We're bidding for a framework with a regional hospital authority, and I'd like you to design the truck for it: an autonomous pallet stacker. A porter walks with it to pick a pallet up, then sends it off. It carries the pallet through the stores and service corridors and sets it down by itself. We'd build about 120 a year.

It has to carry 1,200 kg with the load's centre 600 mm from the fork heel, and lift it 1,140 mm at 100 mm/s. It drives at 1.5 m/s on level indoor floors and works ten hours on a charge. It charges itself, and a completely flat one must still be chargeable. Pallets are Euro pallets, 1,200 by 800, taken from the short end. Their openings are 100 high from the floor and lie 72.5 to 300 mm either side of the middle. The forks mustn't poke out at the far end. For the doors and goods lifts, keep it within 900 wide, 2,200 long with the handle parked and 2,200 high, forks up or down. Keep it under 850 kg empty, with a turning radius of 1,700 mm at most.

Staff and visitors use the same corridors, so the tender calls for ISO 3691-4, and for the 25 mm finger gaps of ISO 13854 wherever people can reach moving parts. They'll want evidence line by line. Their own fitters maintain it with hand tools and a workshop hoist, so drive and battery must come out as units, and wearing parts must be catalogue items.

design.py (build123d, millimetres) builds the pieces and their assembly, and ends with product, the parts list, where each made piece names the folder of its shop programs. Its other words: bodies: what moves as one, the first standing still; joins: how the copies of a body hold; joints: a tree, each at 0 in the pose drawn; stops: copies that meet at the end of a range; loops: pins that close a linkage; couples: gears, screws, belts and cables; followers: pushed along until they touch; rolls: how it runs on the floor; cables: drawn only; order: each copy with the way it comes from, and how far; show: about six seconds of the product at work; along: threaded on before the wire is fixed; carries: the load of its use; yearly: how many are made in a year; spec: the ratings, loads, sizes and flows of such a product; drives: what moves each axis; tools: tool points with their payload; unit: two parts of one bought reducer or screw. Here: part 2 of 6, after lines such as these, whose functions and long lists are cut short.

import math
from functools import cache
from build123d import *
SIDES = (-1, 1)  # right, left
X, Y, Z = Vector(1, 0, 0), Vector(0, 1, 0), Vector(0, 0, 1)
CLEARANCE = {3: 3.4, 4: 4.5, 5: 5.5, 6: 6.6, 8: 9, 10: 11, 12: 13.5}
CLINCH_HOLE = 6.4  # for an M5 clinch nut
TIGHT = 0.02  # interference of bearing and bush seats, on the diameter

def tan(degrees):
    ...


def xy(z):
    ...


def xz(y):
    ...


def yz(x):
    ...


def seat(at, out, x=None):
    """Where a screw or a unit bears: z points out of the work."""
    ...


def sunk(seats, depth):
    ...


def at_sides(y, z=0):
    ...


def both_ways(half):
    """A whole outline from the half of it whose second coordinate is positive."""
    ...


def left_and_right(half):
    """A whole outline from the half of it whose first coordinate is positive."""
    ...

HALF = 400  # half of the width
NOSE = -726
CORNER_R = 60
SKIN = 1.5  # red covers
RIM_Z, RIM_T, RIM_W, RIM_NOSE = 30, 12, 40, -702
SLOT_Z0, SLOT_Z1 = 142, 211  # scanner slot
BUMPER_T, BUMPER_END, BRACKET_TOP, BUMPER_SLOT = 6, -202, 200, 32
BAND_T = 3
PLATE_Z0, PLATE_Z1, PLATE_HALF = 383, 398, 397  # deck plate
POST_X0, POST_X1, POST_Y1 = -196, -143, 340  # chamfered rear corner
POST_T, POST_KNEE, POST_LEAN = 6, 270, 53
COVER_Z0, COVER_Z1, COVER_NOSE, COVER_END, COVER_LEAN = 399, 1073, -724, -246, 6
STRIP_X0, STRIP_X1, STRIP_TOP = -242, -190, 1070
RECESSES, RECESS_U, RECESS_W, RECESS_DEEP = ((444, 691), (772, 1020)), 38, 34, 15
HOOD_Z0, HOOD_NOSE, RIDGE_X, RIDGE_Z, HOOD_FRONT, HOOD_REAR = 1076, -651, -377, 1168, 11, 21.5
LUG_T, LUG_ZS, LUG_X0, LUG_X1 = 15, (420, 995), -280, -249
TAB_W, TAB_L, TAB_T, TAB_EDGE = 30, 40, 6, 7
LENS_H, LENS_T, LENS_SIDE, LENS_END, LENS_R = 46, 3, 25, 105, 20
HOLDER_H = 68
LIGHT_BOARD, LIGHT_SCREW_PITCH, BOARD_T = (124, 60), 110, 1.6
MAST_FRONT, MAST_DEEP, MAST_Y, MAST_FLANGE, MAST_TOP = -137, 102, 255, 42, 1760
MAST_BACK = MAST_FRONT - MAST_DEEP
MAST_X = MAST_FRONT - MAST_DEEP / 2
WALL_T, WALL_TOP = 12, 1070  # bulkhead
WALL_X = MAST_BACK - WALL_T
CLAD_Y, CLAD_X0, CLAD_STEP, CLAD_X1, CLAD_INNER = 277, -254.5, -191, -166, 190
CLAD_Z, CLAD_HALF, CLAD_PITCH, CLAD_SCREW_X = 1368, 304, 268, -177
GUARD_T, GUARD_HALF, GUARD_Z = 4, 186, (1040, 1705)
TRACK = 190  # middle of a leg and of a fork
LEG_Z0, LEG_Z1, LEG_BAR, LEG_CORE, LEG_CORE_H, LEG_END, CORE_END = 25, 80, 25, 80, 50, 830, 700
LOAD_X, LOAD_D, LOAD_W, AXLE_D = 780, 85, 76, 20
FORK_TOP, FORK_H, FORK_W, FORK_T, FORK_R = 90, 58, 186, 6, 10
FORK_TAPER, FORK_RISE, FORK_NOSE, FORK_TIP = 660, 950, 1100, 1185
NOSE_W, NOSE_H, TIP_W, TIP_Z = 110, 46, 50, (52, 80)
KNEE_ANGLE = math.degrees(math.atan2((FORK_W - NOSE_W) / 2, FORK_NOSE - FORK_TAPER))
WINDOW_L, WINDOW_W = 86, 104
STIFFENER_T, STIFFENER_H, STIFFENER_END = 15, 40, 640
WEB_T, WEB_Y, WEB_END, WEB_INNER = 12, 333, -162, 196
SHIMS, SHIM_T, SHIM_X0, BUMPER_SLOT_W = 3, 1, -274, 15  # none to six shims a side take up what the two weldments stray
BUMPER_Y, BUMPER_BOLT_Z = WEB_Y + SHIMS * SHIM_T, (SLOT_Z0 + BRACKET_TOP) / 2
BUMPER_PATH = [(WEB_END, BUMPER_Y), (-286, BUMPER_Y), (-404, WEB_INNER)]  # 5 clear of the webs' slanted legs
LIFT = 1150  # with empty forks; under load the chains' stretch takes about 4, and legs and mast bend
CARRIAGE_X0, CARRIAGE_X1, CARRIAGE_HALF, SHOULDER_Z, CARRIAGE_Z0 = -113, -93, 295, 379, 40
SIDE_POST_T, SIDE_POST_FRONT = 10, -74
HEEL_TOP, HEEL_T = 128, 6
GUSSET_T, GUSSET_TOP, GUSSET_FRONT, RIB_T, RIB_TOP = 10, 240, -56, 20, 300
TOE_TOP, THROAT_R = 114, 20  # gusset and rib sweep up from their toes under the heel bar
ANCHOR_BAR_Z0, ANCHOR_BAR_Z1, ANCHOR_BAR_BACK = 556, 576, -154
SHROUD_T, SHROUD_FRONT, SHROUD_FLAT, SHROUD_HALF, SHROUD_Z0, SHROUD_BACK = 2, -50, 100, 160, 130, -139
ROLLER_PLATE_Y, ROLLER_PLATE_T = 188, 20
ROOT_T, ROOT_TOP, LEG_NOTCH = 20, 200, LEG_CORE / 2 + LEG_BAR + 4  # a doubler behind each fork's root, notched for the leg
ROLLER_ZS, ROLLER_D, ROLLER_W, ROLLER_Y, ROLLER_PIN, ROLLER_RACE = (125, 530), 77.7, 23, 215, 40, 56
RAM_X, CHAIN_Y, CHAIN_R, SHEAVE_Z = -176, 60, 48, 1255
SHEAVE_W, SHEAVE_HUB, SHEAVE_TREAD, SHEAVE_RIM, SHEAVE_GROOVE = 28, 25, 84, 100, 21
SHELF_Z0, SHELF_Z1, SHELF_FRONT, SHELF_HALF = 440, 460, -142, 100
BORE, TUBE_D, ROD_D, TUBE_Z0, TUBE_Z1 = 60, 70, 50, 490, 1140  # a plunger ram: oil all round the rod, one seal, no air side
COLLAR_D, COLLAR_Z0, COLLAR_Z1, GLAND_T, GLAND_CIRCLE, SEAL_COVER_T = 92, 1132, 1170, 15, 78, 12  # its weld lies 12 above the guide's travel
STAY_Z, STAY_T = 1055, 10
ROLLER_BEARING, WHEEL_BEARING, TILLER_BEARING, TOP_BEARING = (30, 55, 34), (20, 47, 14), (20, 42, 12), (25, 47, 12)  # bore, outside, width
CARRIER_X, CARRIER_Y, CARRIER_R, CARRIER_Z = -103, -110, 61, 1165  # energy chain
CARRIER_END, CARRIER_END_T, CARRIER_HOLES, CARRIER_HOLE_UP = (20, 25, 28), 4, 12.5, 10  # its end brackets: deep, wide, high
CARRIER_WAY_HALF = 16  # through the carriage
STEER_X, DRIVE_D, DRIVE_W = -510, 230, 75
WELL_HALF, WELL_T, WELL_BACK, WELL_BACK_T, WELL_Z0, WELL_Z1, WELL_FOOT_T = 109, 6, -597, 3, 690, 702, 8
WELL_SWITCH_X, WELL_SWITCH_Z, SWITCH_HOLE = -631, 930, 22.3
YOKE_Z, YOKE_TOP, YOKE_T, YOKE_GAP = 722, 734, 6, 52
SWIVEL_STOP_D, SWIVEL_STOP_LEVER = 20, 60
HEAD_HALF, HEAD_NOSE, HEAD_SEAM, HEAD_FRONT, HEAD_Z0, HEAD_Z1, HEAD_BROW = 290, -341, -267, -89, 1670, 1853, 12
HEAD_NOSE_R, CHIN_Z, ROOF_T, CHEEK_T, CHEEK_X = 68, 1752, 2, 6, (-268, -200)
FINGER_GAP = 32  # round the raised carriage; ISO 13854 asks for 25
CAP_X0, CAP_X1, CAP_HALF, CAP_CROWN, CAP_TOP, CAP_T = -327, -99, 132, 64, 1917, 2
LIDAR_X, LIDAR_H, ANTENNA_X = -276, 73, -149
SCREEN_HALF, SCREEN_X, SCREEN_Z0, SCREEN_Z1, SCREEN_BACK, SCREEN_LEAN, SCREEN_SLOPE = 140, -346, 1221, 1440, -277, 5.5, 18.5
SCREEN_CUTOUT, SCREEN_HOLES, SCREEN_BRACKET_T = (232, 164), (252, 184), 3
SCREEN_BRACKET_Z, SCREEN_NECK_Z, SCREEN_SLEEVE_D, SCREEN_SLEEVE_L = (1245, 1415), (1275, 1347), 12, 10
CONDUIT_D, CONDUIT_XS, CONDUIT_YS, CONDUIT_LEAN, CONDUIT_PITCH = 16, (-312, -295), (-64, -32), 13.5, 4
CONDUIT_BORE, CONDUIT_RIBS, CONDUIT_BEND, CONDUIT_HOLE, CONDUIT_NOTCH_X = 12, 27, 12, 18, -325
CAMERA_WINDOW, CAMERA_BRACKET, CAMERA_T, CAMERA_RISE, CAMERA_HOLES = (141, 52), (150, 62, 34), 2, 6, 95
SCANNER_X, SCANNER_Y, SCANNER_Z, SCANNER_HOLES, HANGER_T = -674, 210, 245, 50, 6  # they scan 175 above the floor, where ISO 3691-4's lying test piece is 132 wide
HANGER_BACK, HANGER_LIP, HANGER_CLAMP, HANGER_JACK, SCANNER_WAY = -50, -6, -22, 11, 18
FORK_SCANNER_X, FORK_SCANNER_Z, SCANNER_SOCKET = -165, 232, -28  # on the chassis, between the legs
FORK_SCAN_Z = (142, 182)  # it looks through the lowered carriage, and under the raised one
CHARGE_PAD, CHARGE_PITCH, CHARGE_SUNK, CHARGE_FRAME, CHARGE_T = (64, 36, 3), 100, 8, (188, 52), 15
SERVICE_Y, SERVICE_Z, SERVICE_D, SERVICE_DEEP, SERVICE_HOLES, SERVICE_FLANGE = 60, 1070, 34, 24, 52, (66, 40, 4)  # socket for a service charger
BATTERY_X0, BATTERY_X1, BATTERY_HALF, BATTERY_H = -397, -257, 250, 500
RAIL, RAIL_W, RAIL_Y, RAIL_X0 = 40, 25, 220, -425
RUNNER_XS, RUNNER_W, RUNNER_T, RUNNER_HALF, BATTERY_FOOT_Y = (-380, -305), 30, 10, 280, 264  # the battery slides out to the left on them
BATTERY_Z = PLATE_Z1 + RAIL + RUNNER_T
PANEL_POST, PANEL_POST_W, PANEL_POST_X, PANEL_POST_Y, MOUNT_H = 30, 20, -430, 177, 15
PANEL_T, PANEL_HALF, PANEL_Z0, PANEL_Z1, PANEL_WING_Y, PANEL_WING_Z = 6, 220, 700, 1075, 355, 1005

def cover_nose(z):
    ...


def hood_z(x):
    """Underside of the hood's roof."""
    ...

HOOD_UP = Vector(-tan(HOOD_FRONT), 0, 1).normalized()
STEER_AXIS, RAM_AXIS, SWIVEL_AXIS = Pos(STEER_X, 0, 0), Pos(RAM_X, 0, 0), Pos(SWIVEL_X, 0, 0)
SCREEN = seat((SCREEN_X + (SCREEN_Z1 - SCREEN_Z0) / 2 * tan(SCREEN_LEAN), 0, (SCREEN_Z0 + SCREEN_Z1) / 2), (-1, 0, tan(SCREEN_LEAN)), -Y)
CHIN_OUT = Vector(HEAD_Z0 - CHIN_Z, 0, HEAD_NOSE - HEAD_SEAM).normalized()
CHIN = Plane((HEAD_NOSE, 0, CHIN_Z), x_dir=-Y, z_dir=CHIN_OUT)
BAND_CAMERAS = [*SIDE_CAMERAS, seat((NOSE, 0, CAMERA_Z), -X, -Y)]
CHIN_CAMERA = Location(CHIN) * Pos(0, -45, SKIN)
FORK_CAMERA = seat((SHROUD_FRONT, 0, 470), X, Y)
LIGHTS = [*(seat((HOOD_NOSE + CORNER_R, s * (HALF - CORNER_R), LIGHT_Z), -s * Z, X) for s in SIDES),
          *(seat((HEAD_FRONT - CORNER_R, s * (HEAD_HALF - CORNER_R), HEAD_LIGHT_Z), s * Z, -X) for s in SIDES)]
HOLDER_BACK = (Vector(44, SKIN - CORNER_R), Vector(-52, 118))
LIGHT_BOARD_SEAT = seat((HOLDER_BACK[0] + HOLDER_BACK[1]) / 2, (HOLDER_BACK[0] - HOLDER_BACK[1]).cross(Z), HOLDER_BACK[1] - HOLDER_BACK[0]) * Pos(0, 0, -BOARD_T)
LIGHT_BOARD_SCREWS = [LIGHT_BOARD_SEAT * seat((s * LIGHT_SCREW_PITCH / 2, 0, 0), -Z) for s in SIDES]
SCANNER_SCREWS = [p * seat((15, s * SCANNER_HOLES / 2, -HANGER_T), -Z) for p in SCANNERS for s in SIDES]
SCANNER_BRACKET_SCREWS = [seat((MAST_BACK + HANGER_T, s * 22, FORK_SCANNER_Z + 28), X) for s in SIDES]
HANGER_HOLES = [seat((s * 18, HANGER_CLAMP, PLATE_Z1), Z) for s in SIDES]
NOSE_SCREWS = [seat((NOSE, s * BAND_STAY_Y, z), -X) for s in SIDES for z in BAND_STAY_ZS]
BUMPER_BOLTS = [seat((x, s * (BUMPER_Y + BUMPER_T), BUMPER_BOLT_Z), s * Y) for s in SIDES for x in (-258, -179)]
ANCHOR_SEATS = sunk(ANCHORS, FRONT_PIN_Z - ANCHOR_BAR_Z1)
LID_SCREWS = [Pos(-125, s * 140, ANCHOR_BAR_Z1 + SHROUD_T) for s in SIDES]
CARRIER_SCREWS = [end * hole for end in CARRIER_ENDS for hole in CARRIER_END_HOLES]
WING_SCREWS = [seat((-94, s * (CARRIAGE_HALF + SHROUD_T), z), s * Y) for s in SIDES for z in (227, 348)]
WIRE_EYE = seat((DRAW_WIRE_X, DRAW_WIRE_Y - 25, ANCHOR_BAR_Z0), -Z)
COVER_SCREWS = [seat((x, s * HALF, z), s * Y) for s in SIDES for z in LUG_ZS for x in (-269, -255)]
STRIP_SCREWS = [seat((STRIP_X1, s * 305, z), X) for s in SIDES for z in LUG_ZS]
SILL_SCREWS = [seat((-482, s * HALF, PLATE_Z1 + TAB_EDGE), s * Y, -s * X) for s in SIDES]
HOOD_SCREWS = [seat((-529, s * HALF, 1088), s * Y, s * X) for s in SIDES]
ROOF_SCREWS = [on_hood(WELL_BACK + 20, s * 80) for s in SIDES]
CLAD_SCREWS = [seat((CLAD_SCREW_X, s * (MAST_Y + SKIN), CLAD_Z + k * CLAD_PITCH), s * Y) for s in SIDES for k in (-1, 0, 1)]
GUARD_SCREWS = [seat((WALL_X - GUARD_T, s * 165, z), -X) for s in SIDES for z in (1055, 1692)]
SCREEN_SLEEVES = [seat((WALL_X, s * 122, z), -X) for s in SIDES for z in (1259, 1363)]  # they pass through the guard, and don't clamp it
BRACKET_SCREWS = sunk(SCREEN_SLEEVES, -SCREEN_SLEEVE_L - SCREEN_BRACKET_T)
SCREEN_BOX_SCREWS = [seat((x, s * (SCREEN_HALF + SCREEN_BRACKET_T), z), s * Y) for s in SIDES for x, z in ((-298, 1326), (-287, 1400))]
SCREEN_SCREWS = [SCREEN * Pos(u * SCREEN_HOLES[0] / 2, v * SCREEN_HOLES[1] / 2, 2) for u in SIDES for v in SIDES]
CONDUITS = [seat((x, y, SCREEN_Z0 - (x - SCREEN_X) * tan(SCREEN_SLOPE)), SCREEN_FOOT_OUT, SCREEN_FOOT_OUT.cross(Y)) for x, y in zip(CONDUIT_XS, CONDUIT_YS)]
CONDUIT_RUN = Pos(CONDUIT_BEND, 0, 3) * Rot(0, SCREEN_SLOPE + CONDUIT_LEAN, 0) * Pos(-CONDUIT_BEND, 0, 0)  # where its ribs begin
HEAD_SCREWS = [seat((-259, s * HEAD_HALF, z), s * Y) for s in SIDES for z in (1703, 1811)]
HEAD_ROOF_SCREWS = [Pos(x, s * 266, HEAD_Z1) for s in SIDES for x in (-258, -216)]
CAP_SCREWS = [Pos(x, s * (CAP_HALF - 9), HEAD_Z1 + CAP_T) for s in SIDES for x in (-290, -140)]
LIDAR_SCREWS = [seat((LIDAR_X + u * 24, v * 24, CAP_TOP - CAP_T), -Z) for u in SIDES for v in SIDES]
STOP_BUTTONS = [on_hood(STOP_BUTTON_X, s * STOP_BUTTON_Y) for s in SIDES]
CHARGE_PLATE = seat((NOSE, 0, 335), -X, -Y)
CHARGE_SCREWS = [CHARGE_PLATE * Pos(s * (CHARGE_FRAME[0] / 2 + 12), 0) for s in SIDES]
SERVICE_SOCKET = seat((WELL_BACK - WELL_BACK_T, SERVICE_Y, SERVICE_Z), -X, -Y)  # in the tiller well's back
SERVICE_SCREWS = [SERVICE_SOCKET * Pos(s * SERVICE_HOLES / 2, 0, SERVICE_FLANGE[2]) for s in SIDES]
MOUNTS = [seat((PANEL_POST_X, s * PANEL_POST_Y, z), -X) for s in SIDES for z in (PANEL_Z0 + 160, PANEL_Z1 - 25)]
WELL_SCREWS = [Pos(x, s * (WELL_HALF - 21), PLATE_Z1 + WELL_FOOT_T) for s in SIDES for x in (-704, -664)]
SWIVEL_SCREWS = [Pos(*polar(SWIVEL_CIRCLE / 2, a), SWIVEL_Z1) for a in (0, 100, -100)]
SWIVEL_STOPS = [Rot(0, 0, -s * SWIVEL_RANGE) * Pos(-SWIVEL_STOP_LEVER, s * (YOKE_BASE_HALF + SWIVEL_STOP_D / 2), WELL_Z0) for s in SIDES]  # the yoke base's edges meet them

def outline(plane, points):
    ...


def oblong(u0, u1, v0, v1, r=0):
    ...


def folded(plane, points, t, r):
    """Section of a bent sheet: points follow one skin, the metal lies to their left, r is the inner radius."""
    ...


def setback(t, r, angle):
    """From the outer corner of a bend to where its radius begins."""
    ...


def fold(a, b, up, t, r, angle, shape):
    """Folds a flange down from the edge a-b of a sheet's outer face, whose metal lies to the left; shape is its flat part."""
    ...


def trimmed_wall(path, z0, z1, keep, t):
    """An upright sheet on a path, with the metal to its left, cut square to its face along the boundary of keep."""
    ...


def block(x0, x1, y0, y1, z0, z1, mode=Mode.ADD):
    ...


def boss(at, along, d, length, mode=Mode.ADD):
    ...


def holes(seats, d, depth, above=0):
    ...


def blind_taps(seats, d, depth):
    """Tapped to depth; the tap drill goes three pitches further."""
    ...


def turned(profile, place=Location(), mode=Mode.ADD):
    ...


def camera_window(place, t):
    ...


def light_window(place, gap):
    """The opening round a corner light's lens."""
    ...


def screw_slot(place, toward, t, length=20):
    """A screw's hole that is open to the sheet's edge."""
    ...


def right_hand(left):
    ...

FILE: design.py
def make_shelf_gusset():
    with BuildPart() as part:
        extrude(outline(xz(WALL_T / 2), [(MAST_BACK, SHELF_Z0), (MAST_BACK, 290), (MAST_BACK + 15, 290), (SHELF_FRONT - 20, SHELF_Z0 - 15), (SHELF_FRONT - 20, SHELF_Z0)]), WALL_T)
    return part.part


def make_cylinder_stay():
    half = TUBE_D / 2 + 10
    with BuildPart() as part:
        extrude(outline(xy(STAY_Z), both_ways([(MAST_BACK, half), (RAM_X + half, half, half)])), STAY_T)
        holes([RAM_AXIS * Pos(0, 0, STAY_Z + STAY_T)], TUBE_D + 1, STAY_T)
    return part.part


def make_cover_lug():
    y, back = HALF - 2 * SKIN, STRIP_X1 - SKIN
    with BuildPart() as part:
        extrude(outline(xy(-LUG_T / 2), [(WALL_X, MAST_Y), (back, MAST_Y), (back, 317), (-205, 317), (LUG_X1, 362), (LUG_X1, y), (LUG_X0, y), (LUG_X0, 345), (WALL_X, 300)]), LUG_T)
        blind_taps([seat((s.position.X, y, 0), Y) for s in COVER_SCREWS[:2]], 6, 12)
        blind_taps([seat((back, -STRIP_SCREWS[0].position.Y, 0), X)], 6, 12)
    return part.part


def make_screw_tab():
    with BuildPart() as part:
        extrude(outline(xy(0), oblong(-TAB_W / 2, TAB_W / 2, -TAB_EDGE, TAB_L - TAB_EDGE, 2)), -TAB_T)
        holes([Location()], 6, TAB_T)
    return part.part


def make_well_side():
    behind = SKIN + 0.5
    top = hood_z(HOOD_NOSE) - 2
    with BuildPart() as part:
        extrude(outline(xz(WELL_T / 2), [(cover_nose(PLATE_Z1) + behind, PLATE_Z1), (-630, PLATE_Z1), (-630, 600), (WELL_BACK, WELL_Z0 - 20), (WELL_BACK, hood_z(WELL_BACK) - 1),
                                         (HOOD_NOSE + behind, top), (HOOD_NOSE + behind, COVER_Z1), (cover_nose(COVER_Z1) + behind, COVER_Z1)]), WELL_T)
        holes([seat((WELL_SWITCH_X, WELL_T / 2, WELL_SWITCH_Z), Y)], SWITCH_HOLE, WELL_T)
    return part.part


def make_well_foot():
    with BuildPart() as part:
        extrude(outline(xy(PLATE_Z1), oblong(-718, -650, -21, 21, 2)), WELL_FOOT_T)
        holes([Pos(0, -s.position.Y) * s for s in WELL_SCREWS[:2]], CLEARANCE[8], WELL_FOOT_T)
    return part.part


def make_well_back():
    with BuildPart() as part:
        extrude(folded(xz(WELL_HALF), [(WELL_BACK + 34, hood_z(WELL_BACK + 34)), (WELL_BACK - WELL_BACK_T, hood_z(WELL_BACK - WELL_BACK_T)), (WELL_BACK - WELL_BACK_T, WELL_Z0)], WELL_BACK_T, WELL_BACK_T), 2 * WELL_HALF)
        holes(ROOF_SCREWS, CLINCH_HOLE, 8)
        holes([SERVICE_SOCKET], SERVICE_D + 0.5, WELL_BACK_T)
        holes(SERVICE_SCREWS, 4, SERVICE_FLANGE[2] + WELL_BACK_T)
    return part.part


def make_well_shelf():
    with BuildPart() as part:
        extrude(outline(xy(WELL_Z0), oblong(cover_nose(WELL_Z1) + 2, WELL_BACK - WELL_BACK_T, -WELL_HALF, WELL_HALF)), WELL_Z1 - WELL_Z0)
        holes([SWIVEL_AXIS * Pos(0, 0, WELL_Z1)], 60.4, 15)
        holes([SWIVEL_AXIS * s for s in SWIVEL_SCREWS], 5, 25)
        holes([SWIVEL_AXIS * s for s in SWIVEL_STOPS], SWIVEL_STOP_D + 0.4, 0, above=WELL_Z1 - WELL_Z0)
    return part.part


def make_swivel_stop():
    with BuildPart() as part:
        boss((0, 0, 0), Z, SWIVEL_STOP_D, YOKE_TOP - WELL_Z0)
    return part.part


def box_section(plane, w, h, wall, r):
    outer, inner = (outline(plane, oblong(k - w / 2, w / 2 - k, k - h / 2, h / 2 - k, r - k)) for k in (0, wall))
    return outer - inner


def make_battery_rail():
    with BuildPart() as part:
        block(RAIL_X0, BATTERY_X1, -RAIL_W / 2, RAIL_W / 2, PLATE_Z1, PLATE_Z1 + RAIL)
    return part.part


def make_battery_runner():
    with BuildPart() as part:
        block(-RUNNER_W / 2, RUNNER_W / 2, -RUNNER_HALF, RUNNER_HALF, BATTERY_Z - RUNNER_T, BATTERY_Z)
        holes(at_sides(BATTERY_FOOT_Y, BATTERY_Z), 8, RUNNER_T)
    return part.part


def make_panel_post():
    with BuildPart() as part:
        block(PANEL_POST_X, PANEL_POST_X + PANEL_POST, -PANEL_POST_W / 2, PANEL_POST_W / 2, PLATE_Z1, PANEL_Z1)
        blind_taps([seat((PANEL_POST_X, 0, m.position.Z), -X) for m in MOUNTS[:2]], 6, 13)
    return part.part


# Bumper and band
def round_the_nose(nose, half, end):
    return [(end, half), (nose, half), (nose, -half), (end, -half)]


def make_bumper_skirt():
    z0 = RIM_Z + RIM_T
    with BuildPart() as part:
        extrude(folded(xy(z0), round_the_nose(NOSE, HALF, BUMPER_END), BUMPER_T, CORNER_R - BUMPER_T), SLOT_Z0 - BUMPER_T - z0)
    return part.part


def make_bumper_deck():
    (x0, y0), (x1, y1), (x2, y2) = ((x, y + 1) for x, y in BUMPER_PATH)
    with BuildPart() as part:
        extrude(outline(xy(SLOT_Z0), both_ways([(NOSE, HALF, CORNER_R), (BUMPER_END, HALF), (BUMPER_END, HALF - 5), (x0, y0 + 12), (x0, y0), (x1 - 1, y1), (x2 - 1, y2), (STEER_X - 165, 165, 140)])), -BUMPER_T)
    return part.part


def make_bumper_rim():
    y = HALF - 4
    with BuildPart() as part:
        extrude(outline(xy(RIM_Z), both_ways([(RIM_NOSE, y, CORNER_R), (BUMPER_END, y), (BUMPER_END, y - RIM_W), (RIM_NOSE + RIM_W, y - RIM_W, 20)])), RIM_T)
    return part.part


def make_bumper_bracket():
    """Drawn about its bolts' height, so that turned over it fits the other side."""
    a, b, c = (Vector(p) for p in BUMPER_PATH)
    path = [tuple(p)[:2] for p in (b + (c - b) * 0.6, b, a)]
    high = BRACKET_TOP - SLOT_Z0
    with BuildPart() as part:
        extrude(folded(xy(-high / 2), path, BUMPER_T, 2 * WEB_T), high)
        for bolt in BUMPER_BOLTS[2:]:  # the slots set its height
            x, r = bolt.position.X, BUMPER_SLOT_W / 2
            extrude(outline(xz(bolt.position.Y), oblong(x - r, x + r, -BUMPER_SLOT / 2, BUMPER_SLOT / 2, r)), BUMPER_T, mode=Mode.SUBTRACT)
    return part.part


def make_bumper_shim():
    """It drops in over the loose bolts."""
    r = CLEARANCE[12] / 2
    with BuildPart() as part:
        extrude(outline(xz(SHIM_T / 2), oblong(SHIM_X0, WEB_END - 1, SLOT_Z0, BRACKET_TOP, 3)), SHIM_T)
        for bolt in BUMPER_BOLTS[2:]:
            x = bolt.position.X
            extrude(outline(xz(SHIM_T / 2), oblong(x - r, x + r, SLOT_Z0 - 2 * r, BUMPER_BOLT_Z + r, r)), SHIM_T, mode=Mode.SUBTRACT)
    return part.part


def charge_frame(plane, gap=0):
    w, h = (v / 2 + gap for v in CHARGE_FRAME)
    return outline(plane, oblong(-w, w, -h, h, 8 + gap))


def make_band():
    end = POST_X0 - 7
    with BuildPart() as part:
        extrude(folded(xy(SLOT_Z1), round_the_nose(NOSE, HALF, end), BAND_T, CORNER_R - BAND_T), PLATE_Z0 - SLOT_Z1)
        extrude(outline(xz(HALF), [(end, POST_KNEE), (end, PLATE_Z0), (end - POST_LEAN, PLATE_Z0)]), 2 * HALF, mode=Mode.SUBTRACT)
        for place in BAND_CAMERAS:
            camera_window(place, BAND_T)
        extrude(charge_frame(Plane(CHARGE_PLATE), 0.5), -BAND_T, mode=Mode.SUBTRACT)
        holes(CHARGE_SCREWS, CLEARANCE[5], BAND_T)
        holes(NOSE_SCREWS, CLEARANCE[6], BAND_T)
    return part.part


def make_camera_bracket():
    w, h, deep = CAMERA_BRACKET
    with BuildPart() as part:
        extrude(folded(yz(-w / 2), [(-h / 2, 0), (-h / 2, -deep), (h / 2, -deep), (h / 2, 0)], CAMERA_T, CAMERA_T), w)
        holes([Pos(s * CAMERA_HOLES / 2, CAMERA_RISE, CAMERA_T - deep) for s in SIDES], CLEARANCE[4], CAMERA_T)
        holes([Pos(0, CAMERA_RISE, CAMERA_T - deep)], 16, CAMERA_T)
    return part.part


def make_scanner_hanger():
    """It rises behind its scanner, which looks along +y."""
    with BuildPart() as part:
        extrude(folded(yz(-32), [(HANGER_LIP, PLATE_Z0), (HANGER_BACK, PLATE_Z0), (HANGER_BACK, SCANNER_Z), (28, SCANNER_Z)], HANGER_T, HANGER_T), 64)
        holes([Pos(s * SCANNER_HOLES / 2, 15, SCANNER_Z + HANGER_T) for s in SIDES], CLEARANCE[5], HANGER_T)
        holes([Pos(0, SCANNER_SOCKET, SCANNER_Z + HANGER_T)], SCANNER_WAY, HANGER_T)
        holes(HANGER_HOLES, 6, 25)
    return part.part


def make_scanner_bracket():
    with BuildPart() as part:
        extrude(folded(xz(34), [(MAST_BACK, FORK_SCANNER_Z + 40), (MAST_BACK, FORK_SCANNER_Z), (FORK_SCANNER_X + 28, FORK_SCANNER_Z)], HANGER_T, HANGER_T), 68)
        holes(SCANNER_SCREWS[4:], CLEARANCE[5], HANGER_T)
        holes([Pos(FORK_SCANNER_X + SCANNER_SOCKET, 0, FORK_SCANNER_Z + HANGER_T)], SCANNER_WAY, HANGER_T)
        holes(SCANNER_BRACKET_SCREWS, CLEARANCE[6], HANGER_T)
    return part.part


# Red covers
def make_main_cover():
    lean = Vector(tan(COVER_LEAN), 0, 1).normalized()
    section = Plane(Vector(COVER_NOSE, 0, COVER_Z0) - lean * 100, x_dir=Y.cross(lean), z_dir=lean)
    with BuildPart() as part:
        extrude(folded(section, round_the_nose(0, HALF, 600), SKIN, CORNER_R - SKIN), 900)
        block(NOSE - 10, COVER_END, -HALF - 1, HALF + 1, COVER_Z0, COVER_Z1, Mode.INTERSECT)
        extrude(outline(yz(NOSE), left_and_right([(WELL_HALF, WELL_Z1, 10), (WELL_HALF, COVER_Z1 + 1)])), 100, mode=Mode.SUBTRACT)  # tiller well
        for place in LIGHTS[:2]:
            light_window(place, 3)
        holes(COVER_SCREWS, CLEARANCE[6], SKIN)
        for place in SILL_SCREWS:
            screw_slot(place, -Z, SKIN)
    return part.part


STRIP_FACE = (Vector(STRIP_X0, HALF - SKIN), Vector(STRIP_X1, POST_Y1))
STRIP_WAY = (STRIP_FACE[1] - STRIP_FACE[0]).normalized()
RECESS_SEAT = seat(STRIP_FACE[0] + STRIP_WAY * RECESS_U, Z.cross(STRIP_WAY), -STRIP_WAY)


@cache
def make_side_strip_left():
    y, tab_end, half = MAST_Y + SKIN, STRIP_X1 + 15, RECESS_W / 2
    with BuildPart() as part:
        extrude(folded(xy(COVER_Z0), [(tab_end, y), (STRIP_X1, y), (STRIP_X1, POST_Y1), (STRIP_X0, HALF - SKIN), (LUG_X0, HALF - SKIN)], SKIN, SKIN), STRIP_TOP - COVER_Z0)
        for z0, z1, z2 in ((COVER_Z0, 440, 452), (STRIP_TOP, 958, 946)):  # the flange on the mast is shorter than the strip
            extrude(outline(xz(y + 4), [(STRIP_X1 - 5, z0), (tab_end, z0), (tab_end, z2), (STRIP_X1 + 4, z1), (STRIP_X1 - 5, z1)]), 10, mode=Mode.SUBTRACT)
        block(STRIP_X1 - 5, STRIP_X1, y, CLAD_Y + 2, CLAD_Z - CLAD_HALF - 2, STRIP_TOP, Mode.SUBTRACT)
        for z0, z1 in RECESSES:
            extrude(outline(Plane(RECESS_SEAT), left_and_right([(half - 8, z0), (half, z0 + 8), (half, z1 - 8), (half - 8, z1)])), -SKIN, mode=Mode.SUBTRACT)
        holes(sunk(COVER_SCREWS[4:], SKIN) + STRIP_SCREWS[2:], CLEARANCE[6], SKIN)
    return part.part


def make_side_strip_right():
    return right_hand(make_side_strip_left())


def make_strip_pocket():
    """The floor of both recesses."""
    half = RECESS_W / 2 + 3
    with BuildPart() as part:
        extrude(folded(xz(RECESSES[1][1] + 6), [(-half, 0), (-half, -RECESS_DEEP), (half, -RECESS_DEEP), (half, 0)], SKIN, SKIN), RECESSES[1][1] - RECESSES[0][0] + 12)
    return part.part


HOOD_PLAN = [(STRIP_X1, CLAD_Y + 2), (STRIP_X1, POST_Y1, 2 * SKIN), (STRIP_X0 - SKIN, HALF, 2 * SKIN), (HOOD_NOSE, HALF, CORNER_R), (HOOD_NOSE, WELL_HALF)]


def under_the_hood():
    x0, x1 = HOOD_NOSE - 10, STRIP_X1 + 10
    return Solid.extrude(outline(xz(HALF + 10), [(x0, HOOD_Z0), (x1, HOOD_Z0), (x1, hood_z(x1)), (RIDGE_X, RIDGE_Z, 2 * SKIN), (x0, hood_z(x0))]), Y * -(2 * HALF + 20))


@cache
def make_hood_skirt_left():
    with BuildPart() as part:
        trimmed_wall(HOOD_PLAN, HOOD_Z0, RIDGE_Z + 5, under_the_hood(), SKIN)
        light_window(LIGHTS[1], 3)
        screw_slot(HOOD_SCREWS[1], -Z, SKIN)
    return part.part


def make_hood_skirt_right():
    return right_hand(make_hood_skirt_left())


def make_hood_roof():
    r, notch = 2 * SKIN, CLAD_X0 - 3
    turn = HOOD_FRONT + HOOD_REAR
    back = r * tan(turn / 2)
    front = Plane(Vector(RIDGE_X, 0, RIDGE_Z) + HOOD_UP * SKIN, x_dir=Y.cross(HOOD_UP), z_dir=HOOD_UP)
    u = lambda x: (x - RIDGE_X) / math.cos(math.radians(HOOD_FRONT))
    v = lambda x: (x - RIDGE_X) / math.cos(math.radians(HOOD_REAR)) - back
    with BuildPart() as part:
        extrude(outline(front, both_ways([(-back, HALF), (u(HOOD_NOSE), HALF, CORNER_R), (u(HOOD_NOSE), WELL_HALF), (u(WELL_BACK + 4), WELL_HALF, 3)])), -SKIN)
        rear = left_and_right([(HALF, 0), (HALF, v(STRIP_X0 - SKIN)), (POST_Y1, v(STRIP_X1)), (CLAD_Y + 2, v(STRIP_X1)), (CLAD_Y + 2, v(notch))])
        y0, y1 = CONDUIT_YS[0] - CONDUIT_D, CONDUIT_YS[1] + CONDUIT_D
        rear[5:5] = [(y1, v(notch)), (y1, v(CONDUIT_NOTCH_X), 12), (y0, v(CONDUIT_NOTCH_X), 12), (y0, v(notch))]  # open round the conduits, so that the hood comes off with the screen in place
        fold(front.from_local_coords((-back, -HALF)), front.from_local_coords((-back, HALF)), HOOD_UP, SKIN, r, turn, [(y + HALF, *rest) for y, *rest in rear])
        holes(STOP_BUTTONS, SWITCH_HOLE, SKIN)
        holes(ROOF_SCREWS, CLEARANCE[5], SKIN)
    return part.part


def make_mast_cladding():
    """Drawn about its middle screw, so that turned over it fits the other side."""
    y = MAST_Y + SKIN
    with BuildPart() as part:
        extrude(folded(xy(-CLAD_HALF), [(CLAD_X1, y), (CLAD_STEP, y), (CLAD_STEP, CLAD_Y), (CLAD_X0, CLAD_Y), (CLAD_X0, CLAD_INNER)], SKIN, SKIN), 2 * CLAD_HALF)
        for end in SIDES:
            extrude(outline(xz(y), [(CLAD_X1 - 5, end * CLAD_HALF), (CLAD_X1, end * CLAD_HALF), (CLAD_X1, end * (CLAD_HALF - 5))]), SKIN, mode=Mode.SUBTRACT)
        holes([Pos(0, 0, -CLAD_Z) * s for s in CLAD_SCREWS[3:]], CLEARANCE[6], SKIN)
    return part.part


def make_mast_guard():
    with BuildPart() as part:
        extrude(outline(yz(WALL_X), oblong(-GUARD_HALF, GUARD_HALF, *GUARD_Z, 5)), -GUARD_T)
        holes(GUARD_SCREWS, 8.5, GUARD_T)  # room to grow in the warm
        holes(sunk(SCREEN_SLEEVES, -GUARD_T), SCREEN_SLEEVE_D + 2, GUARD_T)
    return part.part


# Corner lights, drawn about the middle of the corner's radius
def make_light_lens():
    r = CORNER_R - SKIN
    with BuildPart() as part:
        extrude(folded(xy(-LENS_H / 2), [(LENS_SIDE, -r), (-r, -r), (-r, LENS_END)], LENS_T, r), LENS_H)
        ends = [e for e in part.edges().filter_by(GeomType.LINE) if abs(e.length - LENS_T) < 0.01 and max(e.center().X - LENS_SIDE, e.center().Y - LENS_END) > -0.01]
        fillet(ends, LENS_R)
    return part.part


def make_light_holder():
    """A strip that lies in the cover's corner behind the lens; its tail is folded back across the corner and carries the board."""
    r, t = CORNER_R - SKIN, SKIN
    a, b = HOLDER_BACK
    rim, window = 6, (LIGHT_SCREW_PITCH / 2 - 6, LIGHT_BOARD[1] / 2 - 4)
    with BuildPart() as part:
        extrude(outline(xy(-HOLDER_H / 2), [(t - r, b.Y), (-r, b.Y), (-r, -r, r), (0, -r), (0, t - r), (t - r, t - r, r - t)]), HOLDER_H)
        extrude(folded(xy(-HOLDER_H / 2), [(0, -r), (a.X, a.Y), (b.X, b.Y)], t, t), HOLDER_H)
        extrude(outline(xy(rim - LENS_H / 2), [(LENS_SIDE - 10, -r - 1), (LENS_SIDE - 10, 4 - r), (4 - r, 4 - r, r - 4), (4 - r, LENS_END - 18), (-r - 1, LENS_END - 18), (-r - 1, -r - 1)]), LENS_H - 2 * rim, mode=Mode.SUBTRACT)
        extrude(outline(Plane(LIGHT_BOARD_SEAT).offset(BOARD_T), oblong(-window[0], window[0], -window[1], window[1], 3)), t, mode=Mode.SUBTRACT)
        holes(sunk(LIGHT_BOARD_SCREWS, BOARD_T), 2.3, t)
    return part.part


def make_light_board():
    w, h = LIGHT_BOARD
    with BuildPart() as part:
        extrude(outline(xy(0), oblong(-w / 2, w / 2, -h / 2, h / 2)), BOARD_T)
        holes([Pos(s * LIGHT_SCREW_PITCH / 2, 0, BOARD_T) for s in SIDES], 3.2, BOARD_T)
    return part.part


# Sensor head
def make_head_front():
    top = HEAD_Z1 + HEAD_BROW
    with BuildPart() as part:
        extrude(folded(xy(HEAD_Z0), round_the_nose(HEAD_FRONT, HEAD_HALF, HEAD_SEAM)[::-1], SKIN, CORNER_R - SKIN), top - HEAD_Z0)
        extrude(outline(xz(HEAD_HALF), [(HEAD_SEAM, HEAD_Z1), (HEAD_FRONT - CORNER_R, HEAD_Z1), (HEAD_FRONT, top), (HEAD_SEAM, top)]), 2 * HEAD_HALF, mode=Mode.SUBTRACT)
        notch = [(ROLLER_PLATE_Y + FINGER_GAP, HEAD_Z0), (ROLLER_PLATE_Y + FINGER_GAP, ANCHOR_BAR_Z1 + SHROUD_T + LIFT + FINGER_GAP, 10)]  # for the raised carriage
        extrude(outline(yz(HEAD_FRONT), left_and_right(notch)), -SKIN, mode=Mode.SUBTRACT)
        for place in LIGHTS[2:]:
            light_window(place, 7)
        holes(HEAD_SCREWS, CLEARANCE[6], SKIN)
    return part.part


def make_head_nose():
    seam = HEAD_SEAM - 1.5
    path = [(seam, HEAD_HALF), (HEAD_NOSE, HEAD_HALF, HEAD_NOSE_R), (HEAD_NOSE, -HEAD_HALF, HEAD_NOSE_R), (seam, -HEAD_HALF)]
    above_the_chin = Solid.make_box(1000, 1000, 500, Plane((-500, -500, -500))).moved(Location(CHIN))
    with BuildPart() as part:
        trimmed_wall(path, HEAD_Z0 - 10, HEAD_Z1, above_the_chin, SKIN)
    return part.part


def make_head_chin():
    stretch = -1 / CHIN_OUT.Z
    a, b, length = HEAD_NOSE_R, HEAD_NOSE_R * stretch, (HEAD_SEAM - 1.5 - HEAD_NOSE) * stretch
    with BuildPart() as part:
        with BuildSketch(CHIN):
            with Locations(*((s * (HEAD_HALF - a), -b) for s in SIDES)):
                Ellipse(a, b)
            Rectangle(2 * (HEAD_HALF - a), b, align=(Align.CENTER, Align.MAX))
            with Locations((0, -b)):
                Rectangle(2 * HEAD_HALF, length - b, align=(Align.CENTER, Align.MAX))
            Rectangle(2 * HEAD_HALF + 2, length, align=(Align.CENTER, Align.MAX), mode=Mode.INTERSECT)
        extrude(amount=SKIN)
        camera_window(CHIN_CAMERA, SKIN)
    return part.part


def make_head_roof():
    y, gap = HEAD_HALF - SKIN, 0.5
    with BuildPart() as part:
        extrude(outline(xy(HEAD_Z1), both_ways([(HEAD_NOSE + SKIN, y, HEAD_NOSE_R - SKIN), (HEAD_SEAM - 1.5, y), (HEAD_SEAM + 10, y - gap), (HEAD_FRONT - SKIN - gap, y - gap, CORNER_R - SKIN)])), -ROOF_T)
        extrude(outline(xy(HEAD_Z1), oblong(-310, -114, -90, 90, 15)), -ROOF_T, mode=Mode.SUBTRACT)  # the raised sheaves pass
        holes(HEAD_ROOF_SCREWS, CLEARANCE[6], ROOF_T)
        holes(CAP_SCREWS, CLINCH_HOLE, 10)
    return part.part

def make_sensor_cap():
    """A hat section that carries lidar and antenna, closed by a flap at each end."""
    t = r = CAP_T
    relief, foot = 1.5, CAP_HALF - 22
    x0, x1 = CAP_X0 + t + r, CAP_X1 - t - r
    section = left_and_right([(CAP_CROWN, CAP_TOP), (foot, HEAD_Z1 + t), (CAP_HALF, HEAD_Z1 + t)])
    w, deep, spread = CAP_CROWN - 2 * t - relief, CAP_TOP - HEAD_Z1 - t - r - 0.5, (foot - CAP_CROWN) / (CAP_TOP - HEAD_Z1 - t)
    flap = [(0, 0), (2 * w, 0), (2 * w + (deep + t) * spread, deep), (-(deep + t) * spread, deep)]
    with BuildPart() as part:
        extrude(folded(yz(x0), section[2::-1] + section[:2:-1], t, r), x1 - x0, dir=X)
        fold(Vector(x1, -w, CAP_TOP), Vector(x1, w, CAP_TOP), Z, t, r, 90, flap)
        fold(Vector(x0, w, CAP_TOP), Vector(x0, -w, CAP_TOP), Z, t, r, 90, flap)
        holes(CAP_SCREWS, CLEARANCE[5], t)
        holes(LIDAR_SCREWS, CLEARANCE[4], t)
        holes([Pos(x, 0, CAP_TOP) for x in (LIDAR_X, ANTENNA_X)], 17, t)
    return part.part


# Screen
def make_screen_box():
    t = r = SKIN
    face = Plane(SCREEN)
    half_high = (SCREEN_Z1 - SCREEN_Z0) / 2 / math.cos(math.radians(SCREEN_LEAN))
    top_angle, foot_angle = 90 - SCREEN_LEAN, 90 + SCREEN_LEAN - SCREEN_SLOPE
    w, v1, v0 = SCREEN_HALF - t - r, half_high - setback(t, r, top_angle), setback(t, r, foot_angle) - half_high
    at = lambda u, v: face.from_local_coords((u, v))
    top_deep = SCREEN_BACK - at(0, half_high).X - setback(t, r, top_angle)
    foot_deep = (SCREEN_BACK - SCREEN_X) / math.cos(math.radians(SCREEN_SLOPE)) - setback(t, r, foot_angle) - t * tan(SCREEN_SLOPE)
    relief = 1.5
    with BuildPart() as part:
        extrude(outline(face, oblong(-w, w, v0, v1)), -t)
        fold(at(w - relief, v1), at(relief - w, v1), face.z_dir, t, r, top_angle, oblong(0, 2 * (w - relief), 0, top_deep))
        fold(at(relief - w, v0), at(w - relief, v0), face.z_dir, t, r, foot_angle, oblong(0, 2 * (w - relief), 0, foot_deep))
        high, deep = v1 - v0 - 2 * relief, foot_deep + 5
        side = [(0, 0), (high, 0), (high + deep * tan(SCREEN_LEAN), deep), (-deep * tan(90 - foot_angle), deep)]
        fold(at(w, v0 + relief), at(w, v1 - relief), face.z_dir, t, r, 90, side)
        fold(at(-w, v1 - relief), at(-w, v0 + relief), face.z_dir, t, r, 90, [(high - u, v) for u, v in side])
        split(bisect_by=yz(SCREEN_BACK), keep=Keep.BOTTOM)
        extrude(outline(face, oblong(-SCREEN_CUTOUT[0] / 2, SCREEN_CUTOUT[0] / 2, -SCREEN_CUTOUT[1] / 2, SCREEN_CUTOUT[1] / 2, 3)), -t, mode=Mode.SUBTRACT)
        holes(CONDUITS, CONDUIT_HOLE, 3, above=1)
        holes(SCREEN_SCREWS + SCREEN_BOX_SCREWS, CLINCH_HOLE, 6)
    return part.part


def make_screen_back():
    foot = SCREEN_Z0 - (SCREEN_BACK - SCREEN_X) * tan(SCREEN_SLOPE)
    with BuildPart() as part:
        extrude(outline(yz(SCREEN_BACK), oblong(-SCREEN_HALF + 0.5, SCREEN_HALF - 0.5, foot, SCREEN_Z1, 2)), SKIN)
    return part.part


def make_screen_bracket():
    t, x = SCREEN_BRACKET_T, WALL_X - SCREEN_SLEEVE_L
    half, bend, (z0, z1) = SCREEN_HALF - t, x - 2 * t, SCREEN_NECK_Z
    wing = [(bend, z0), (bend, z1), (SCREEN_BACK, z1, 3), (SCREEN_BACK, SCREEN_BRACKET_Z[1]), (-294, SCREEN_BRACKET_Z[1], 3), (-308, 1315, 3), (SCREEN_BACK, 1291), (SCREEN_BACK, z0)]
    with BuildPart() as part:
        extrude(outline(yz(x), oblong(-half, half, *SCREEN_BRACKET_Z, 3)), -t)
        fold((x, half, z0), (x, half, z1), X, t, t, 90, [(z - z0, bend - u, *r) for u, z, *r in wing])
        fold((x, -half, z1), (x, -half, z0), X, t, t, 90, [(z1 - z, bend - u, *r) for u, z, *r in wing])
        holes(BRACKET_SCREWS, CLEARANCE[6], t)
        holes(SCREEN_BOX_SCREWS, CLEARANCE[5], t)
    return part.part


@cache
def make_conduit():
    """The barb of its slit elbow snaps behind the screen box's foot."""
    r, bore, hole = CONDUIT_D / 2, CONDUIT_BORE / 2, CONDUIT_HOLE / 2
    ribs = [(r - drop, CONDUIT_PITCH * (k + along)) for k in range(CONDUIT_RIBS) for drop, along in ((0, 0), (0, 0.4), (1.3, 0.5), (1.3, 0.9))]
    with BuildPart() as part:
        turned([(bore + 1.5, -6), (hole - 0.5, -6), (hole + 0.5, -SKIN - 0.6), (hole + 0.5, -SKIN - 0.1), (hole - 0.1, -SKIN - 0.1), (hole - 0.1, 0), (hole + 2, 0), (hole + 2, 3), (bore, 3), (bore + 1.5, 0)])
        block(-hole - 1, hole + 1, -1, 1, -6, 0, Mode.SUBTRACT)
        block(-1, 1, -hole - 1, hole + 1, -6, 0, Mode.SUBTRACT)
        with BuildSketch(xy(3)):
            Circle(r)
            Circle(bore, mode=Mode.SUBTRACT)
        revolve(axis=Axis((CONDUIT_BEND, 0, 3), Y), revolution_arc=SCREEN_SLOPE + CONDUIT_LEAN)
        turned([(bore, 0), *ribs, (bore, ribs[-1][1])], CONDUIT_RUN)
    return part.part


# Carriage: one weldment
def fork_half_width(x):
    return FORK_W / 2 - (x - FORK_TAPER) * tan(KNEE_ANGLE)


def behind_the_knee():
    """It ends in the mitre on which the fork's two lengths meet, face to face over top, bends and flanges."""
    flat, over = FORK_W / 2 - FORK_T - FORK_R, 20
    return Solid.extrude(outline(xy(0), both_ways([(CARRIAGE_X1, flat + over), (FORK_TAPER + over * tan(KNEE_ANGLE / 2), flat + over), (FORK_TAPER, flat)])), Z * (FORK_TOP + 1))


def make_fork():
    half, z0 = FORK_W / 2, FORK_TOP - FORK_H
    with BuildPart() as part:
        extrude(folded(yz(CARRIAGE_X1), [(half, z0), (half, FORK_TOP), (-half, FORK_TOP), (-half, z0)], FORK_T, FORK_R), FORK_RISE - CARRIAGE_X1)
        add(behind_the_knee(), mode=Mode.INTERSECT)
    return part.part


def make_fork_taper():
    """Butt-welded to the fork from both sides and ground flush: the knee has the whole channel's section, at 65 MPa under the rated load."""
    t, r, spare = FORK_T, FORK_R, 5
    leg = FORK_H - t - r
    edge = [(x, fork_half_width(x) - t - r) for x in (FORK_TAPER - spare, FORK_NOSE)]
    with BuildPart() as part:
        extrude(outline(xy(FORK_TOP), both_ways(edge)), -t)
        extrude(outline(xy(FORK_TOP), oblong(LOAD_X - WINDOW_L / 2, LOAD_X + WINDOW_L / 2, -WINDOW_W / 2, WINDOW_W / 2, 4)), -t, mode=Mode.SUBTRACT)
        for s in SIDES:
            a, end = (Vector(x, s * y, FORK_TOP) for x, y in edge)
            length = (end - a).length - (t + r) * tan(KNEE_ANGLE)
            b = a + (end - a).normalized() * length
            shape = [(0, 0), (length, 0), (length, NOSE_H - t - r), (FORK_RISE - FORK_TAPER + spare, leg), (0, leg)]
            if s < 0:
                fold(a, b, Z, t, r, 90, shape)
            else:
                fold(b, a, Z, t, r, 90, [(length - u, v) for u, v in shape])
        add(behind_the_knee(), mode=Mode.SUBTRACT)
    return part.part


def make_fork_stiffener():
    with BuildPart() as part:
        block(CARRIAGE_X1, STIFFENER_END, -STIFFENER_T / 2, STIFFENER_T / 2, FORK_TOP - FORK_T - FORK_R - STIFFENER_H, FORK_TOP - FORK_T - FORK_R)
    return part.part


def fork_nose_body(wall):
    """The outside, or with a wall the hollow."""
    def section(x, w, z0, z1):
        return outline(yz(x), left_and_right([(w / 2 - wall, z0 - wall), (w / 2 - wall, z1 - wall, FORK_T + FORK_R - wall)])).outer_wire()

    body = Solid.make_loft([section(FORK_NOSE, NOSE_W, FORK_TOP - NOSE_H, FORK_TOP), section(FORK_TIP - wall, TIP_W + wall * 0.7, *TIP_Z)], ruled=True)
    return body.fillet(9 - wall, [e for e in body.faces().sort_by(Axis.X)[-1].edges() if e.center().Z > TIP_Z[0]])


def make_fork_nose():
    """A cast shell, open below."""
    with BuildPart() as part:
        add(fork_nose_body(0))
        add(fork_nose_body(FORK_T), mode=Mode.SUBTRACT)
    return part.part


def make_carriage_plate():
    half, leg, top = CARRIAGE_HALF - SIDE_POST_T, LEG_NOTCH, SHROUD_HALF - SHROUD_T - 1
    z0 = FORK_TOP - FORK_H
    with BuildPart() as part:
        extrude(outline(yz(CARRIAGE_X0), left_and_right([(TRACK - leg, z0), (TRACK - leg, LEG_Z1 + 3, 4), (TRACK + leg, LEG_Z1 + 3, 4), (TRACK + leg, z0), (half, z0),
                                                         (half, SHOULDER_Z - 3), (top, SHOULDER_Z - 3, 5), (top, ANCHOR_BAR_Z0)])), CARRIAGE_X1 - CARRIAGE_X0)
        windows = (oblong(-76, 76, *FORK_SCAN_Z, 12), oblong(CARRIER_Y - CARRIER_WAY_HALF, CARRIER_Y + CARRIER_WAY_HALF, 470, ANCHOR_BAR_Z0 + 20, 10), oblong(-70, 70, 400, 510, 15))  # scanner, cables, camera
        for window in windows:
            extrude(outline(yz(CARRIAGE_X0), window), CARRIAGE_X1 - CARRIAGE_X0, mode=Mode.SUBTRACT)
    return part.part


def make_root_plate():
    """Welded all round to the carriage plate, it takes a fork's 4.1 kN m round the leg's notch to the roller plate."""
    half, z0 = CARRIAGE_HALF - SIDE_POST_T - TRACK, FORK_TOP - FORK_H
    with BuildPart() as part:
        extrude(outline(yz(CARRIAGE_X0), left_and_right([(LEG_NOTCH, LEG_Z1 + 3, 4), (LEG_NOTCH, z0), (half, z0), (half, ROOT_TOP, 20)])), -ROOT_T)
    return part.part


def make_root_gusset():
    """Along the fork's inner flange and up the carriage plate: with the root rib it takes the fork's moment past the leg's notch."""
    z0 = FORK_TOP - FORK_H
    with BuildPart() as part:
        extrude(outline(xz(GUSSET_T / 2), [(CARRIAGE_X1, z0), (-HEEL_T, z0), (-HEEL_T, TOE_TOP, HEEL_T + 1), (GUSSET_FRONT, TOE_TOP, THROAT_R), (GUSSET_FRONT, HEEL_TOP + 30),
                                           (CARRIAGE_X1 + 8, GUSSET_TOP), (CARRIAGE_X1, GUSSET_TOP)]), GUSSET_T)
    return part.part


def make_root_rib():
    """On the fork's top at its outer edge, and up behind the wing."""
    with BuildPart() as part:
        extrude(outline(xz(RIB_T / 2), [(CARRIAGE_X1, FORK_TOP), (-HEEL_T, FORK_TOP), (-HEEL_T, TOE_TOP, HEEL_T + 1), (SIDE_POST_FRONT, TOE_TOP, THROAT_R), (SIDE_POST_FRONT, GUSSET_TOP - 40),
                                        (CARRIAGE_X1 + 8, RIB_TOP), (CARRIAGE_X1, RIB_TOP)]), RIB_T)
    return part.part


def make_carriage_post():
    with BuildPart() as part:
        extrude(outline(xz(SIDE_POST_T / 2), oblong(CARRIAGE_X0, SIDE_POST_FRONT, CARRIAGE_Z0, SHOULDER_Z - 3)), SIDE_POST_T)
        holes([seat((s.position.X, SIDE_POST_T / 2, s.position.Z), Y) for s in WING_SCREWS[:2]], 6, SIDE_POST_T)
    return part.part


def make_roller_plate():
    """Its back edge, straight almost to the top, is the top switch's target."""
    back = MAST_X - 34
    with BuildPart() as part:
        extrude(outline(xz(ROLLER_PLATE_T / 2), [(back, LEG_Z1 + 4, 20), (CARRIAGE_X0 - ROOT_T, LEG_Z1 + 4), (CARRIAGE_X0 - ROOT_T, ROOT_TOP), (CARRIAGE_X0, ROOT_TOP),
                                                 (CARRIAGE_X0, 520), (-139, ANCHOR_BAR_Z1), (back, ANCHOR_BAR_Z1, 5)]), ROLLER_PLATE_T)
        holes([seat((MAST_X, ROLLER_PLATE_T / 2, z), Y) for z in ROLLER_ZS], ROLLER_PIN, ROLLER_PLATE_T)  # bored in line after welding
    return part.part


def make_anchor_bar():
    wide = SHROUD_HALF - SHROUD_T - 1
    notch = oblong(CARRIER_X - CARRIER_END[0] / 2, CARRIER_X + 40, CARRIER_Y - CARRIER_WAY_HALF, CARRIER_Y + CARRIER_WAY_HALF, 3)  # for the energy chain's end
    with BuildPart() as part:
        extrude(outline(xy(ANCHOR_BAR_Z0), both_ways([(CARRIAGE_X1 + 8, wide), (CARRIAGE_X0 - 2, wide), (CARRIAGE_X0 - 2, ROLLER_PLATE_Y), (ANCHOR_BAR_BACK, ROLLER_PLATE_Y)])), ANCHOR_BAR_Z1 - ANCHOR_BAR_Z0)
        holes([RAM_AXIS * Pos(0, 0, ANCHOR_BAR_Z1)], COLLAR_D + 10, 20)
        holes(ANCHOR_SEATS[2:], CLEARANCE[12], 20)
        extrude(outline(xy(ANCHOR_BAR_Z0), notch), ANCHOR_BAR_Z1 - ANCHOR_BAR_Z0, mode=Mode.SUBTRACT)
        blind_taps(sunk(CARRIER_SCREWS[2:], CARRIER_END_T), 4, 9)
        holes(LID_SCREWS, 6, 22)
        holes([WIRE_EYE], 5, 20)
    return part.part


def make_heel_bar():
    z0, fork = CARRIAGE_Z0 + 2, FORK_W / 2
    with BuildPart() as part:
        extrude(folded(xz(CARRIAGE_HALF), [(0, z0), (0, HEEL_TOP), (CARRIAGE_X1, HEEL_TOP)], HEEL_T, HEEL_T), 2 * CARRIAGE_HALF)
        for s in SIDES:
            extrude(outline(yz(0), [(s * TRACK - fork - 0.5, z0), (s * TRACK + fork + 0.5, z0), (s * TRACK + fork + 0.5, FORK_TOP, FORK_T + FORK_R), (s * TRACK - fork - 0.5, FORK_TOP, FORK_T + FORK_R)]), -HEEL_T, mode=Mode.SUBTRACT)
            extrude(outline(xy(HEEL_TOP), [(CARRIAGE_X1, s * 76), (-50, s * 76, 4), (-50, s * 268, 4), (SIDE_POST_FRONT, s * 268), (SIDE_POST_FRONT, s * CARRIAGE_HALF), (CARRIAGE_X1, s * CARRIAGE_HALF)]), -HEEL_T, mode=Mode.SUBTRACT)
        holes([Pos(-40, 0, HEEL_TOP)], 8, HEEL_T)
    return part.part


SHROUD_PLAN = [(SIDE_POST_FRONT, SHROUD_HALF), (SHROUD_FRONT, SHROUD_FLAT)]


def make_carriage_cover():
    with BuildPart() as part:
        extrude(folded(xy(SHROUD_Z0), both_ways([(SHROUD_BACK, SHROUD_HALF), *SHROUD_PLAN])[::-1], SHROUD_T, SHROUD_T), ANCHOR_BAR_Z1 - SHROUD_Z0)
        block(SHROUD_BACK, CARRIAGE_X1 + 2, -SHROUD_HALF, SHROUD_HALF, SHROUD_Z0, SHOULDER_Z + 4, Mode.SUBTRACT)
        block(SHROUD_BACK, CARRIAGE_X0, -SHROUD_HALF, SHROUD_HALF, ANCHOR_BAR_Z0 - 3, ANCHOR_BAR_Z1, Mode.SUBTRACT)
        extrude(outline(yz(SHROUD_FRONT), oblong(8 - SHROUD_FLAT, SHROUD_FLAT - 8, *FORK_SCAN_Z, 6)), -SHROUD_T, mode=Mode.SUBTRACT)  # scanner's slot
        camera_window(FORK_CAMERA, SHROUD_T)
    return part.part


def make_carriage_lid():
    behind = SHROUD_BACK - 20
    with BuildPart() as part:
        extrude(outline(xy(ANCHOR_BAR_Z1), both_ways([(SHROUD_BACK, SHROUD_HALF, 3), *((*p, 4) for p in SHROUD_PLAN)])), SHROUD_T)
        holes([RAM_AXIS * Pos(0, 0, ANCHOR_BAR_Z1 + SHROUD_T)], COLLAR_D + 10, SHROUD_T)
        for s in SIDES:
            extrude(outline(xy(ANCHOR_BAR_Z1), oblong(behind, RAM_X + CHAIN_R + 13, s * CHAIN_Y - 13, s * CHAIN_Y + 13, 12)), SHROUD_T, mode=Mode.SUBTRACT)
        extrude(outline(xy(ANCHOR_BAR_Z1), oblong(behind, CARRIER_X + CARRIER_END[0] / 2 + 3, CARRIER_Y - CARRIER_WAY_HALF, CARRIER_Y + CARRIER_WAY_HALF, 3)), SHROUD_T, mode=Mode.SUBTRACT)
        holes(LID_SCREWS, CLEARANCE[6], SHROUD_T)
    return part.part


@cache
def make_carriage_wing_left():
    t = r = SHROUD_T
    x, y, z = SIDE_POST_FRONT + t + 1, CARRIAGE_HALF - r, SHOULDER_Z - r
    with BuildPart() as part:
        extrude(outline(yz(x), oblong(SHROUD_HALF, y, SHROUD_Z0, z)), -t)
        fold((x, y, SHROUD_Z0), (x, y, z - 2), X, t, r, 90, oblong(0, z - 2 - SHROUD_Z0, 0, x - t - r - CARRIAGE_X0))
        fold((x, y - 2, z), (x, SHROUD_HALF, z), X, t, r, 90, oblong(0, y - 2 - SHROUD_HALF, 0, x - t - r - CARRIAGE_X0))
        for place in WING_SCREWS[2:]:
            screw_slot(place, -X - Z, t, 32)
    return part.part


def make_carriage_wing_right():
    return right_hand(make_carriage_wing_left())


SHEAVE_SEAT_R, SHEAVE_RECESS_R = (ROLLER_BEARING[1] - TIGHT) / 2, 32
SHEAVE_HALF = [(SHEAVE_TREAD / 2, SHEAVE_GROOVE / 2), (SHEAVE_RIM / 2, SHEAVE_GROOVE / 2), (SHEAVE_RIM / 2, SHEAVE_W / 2, 1),
               (SHEAVE_RECESS_R, SHEAVE_W / 2), (SHEAVE_RECESS_R, SHEAVE_HUB / 2), (SHEAVE_SEAT_R, SHEAVE_HUB / 2, 0.6)]
SHEAVE_PROFILE = [(r, z + SHEAVE_W / 2, *c) for r, z, *c in both_ways(SHEAVE_HALF)]
CROSSHEAD_BARREL, COUNTERBORE = 40, 20
JOURNAL_R, JOURNAL_Z0, JOURNAL_Z1 = ROLLER_BEARING[0] / 2 - 0.007, CHAIN_Y - ROLLER_BEARING[2] / 2, CHAIN_Y + ROLLER_BEARING[2] / 2  # g6: only the ring that turns is tight
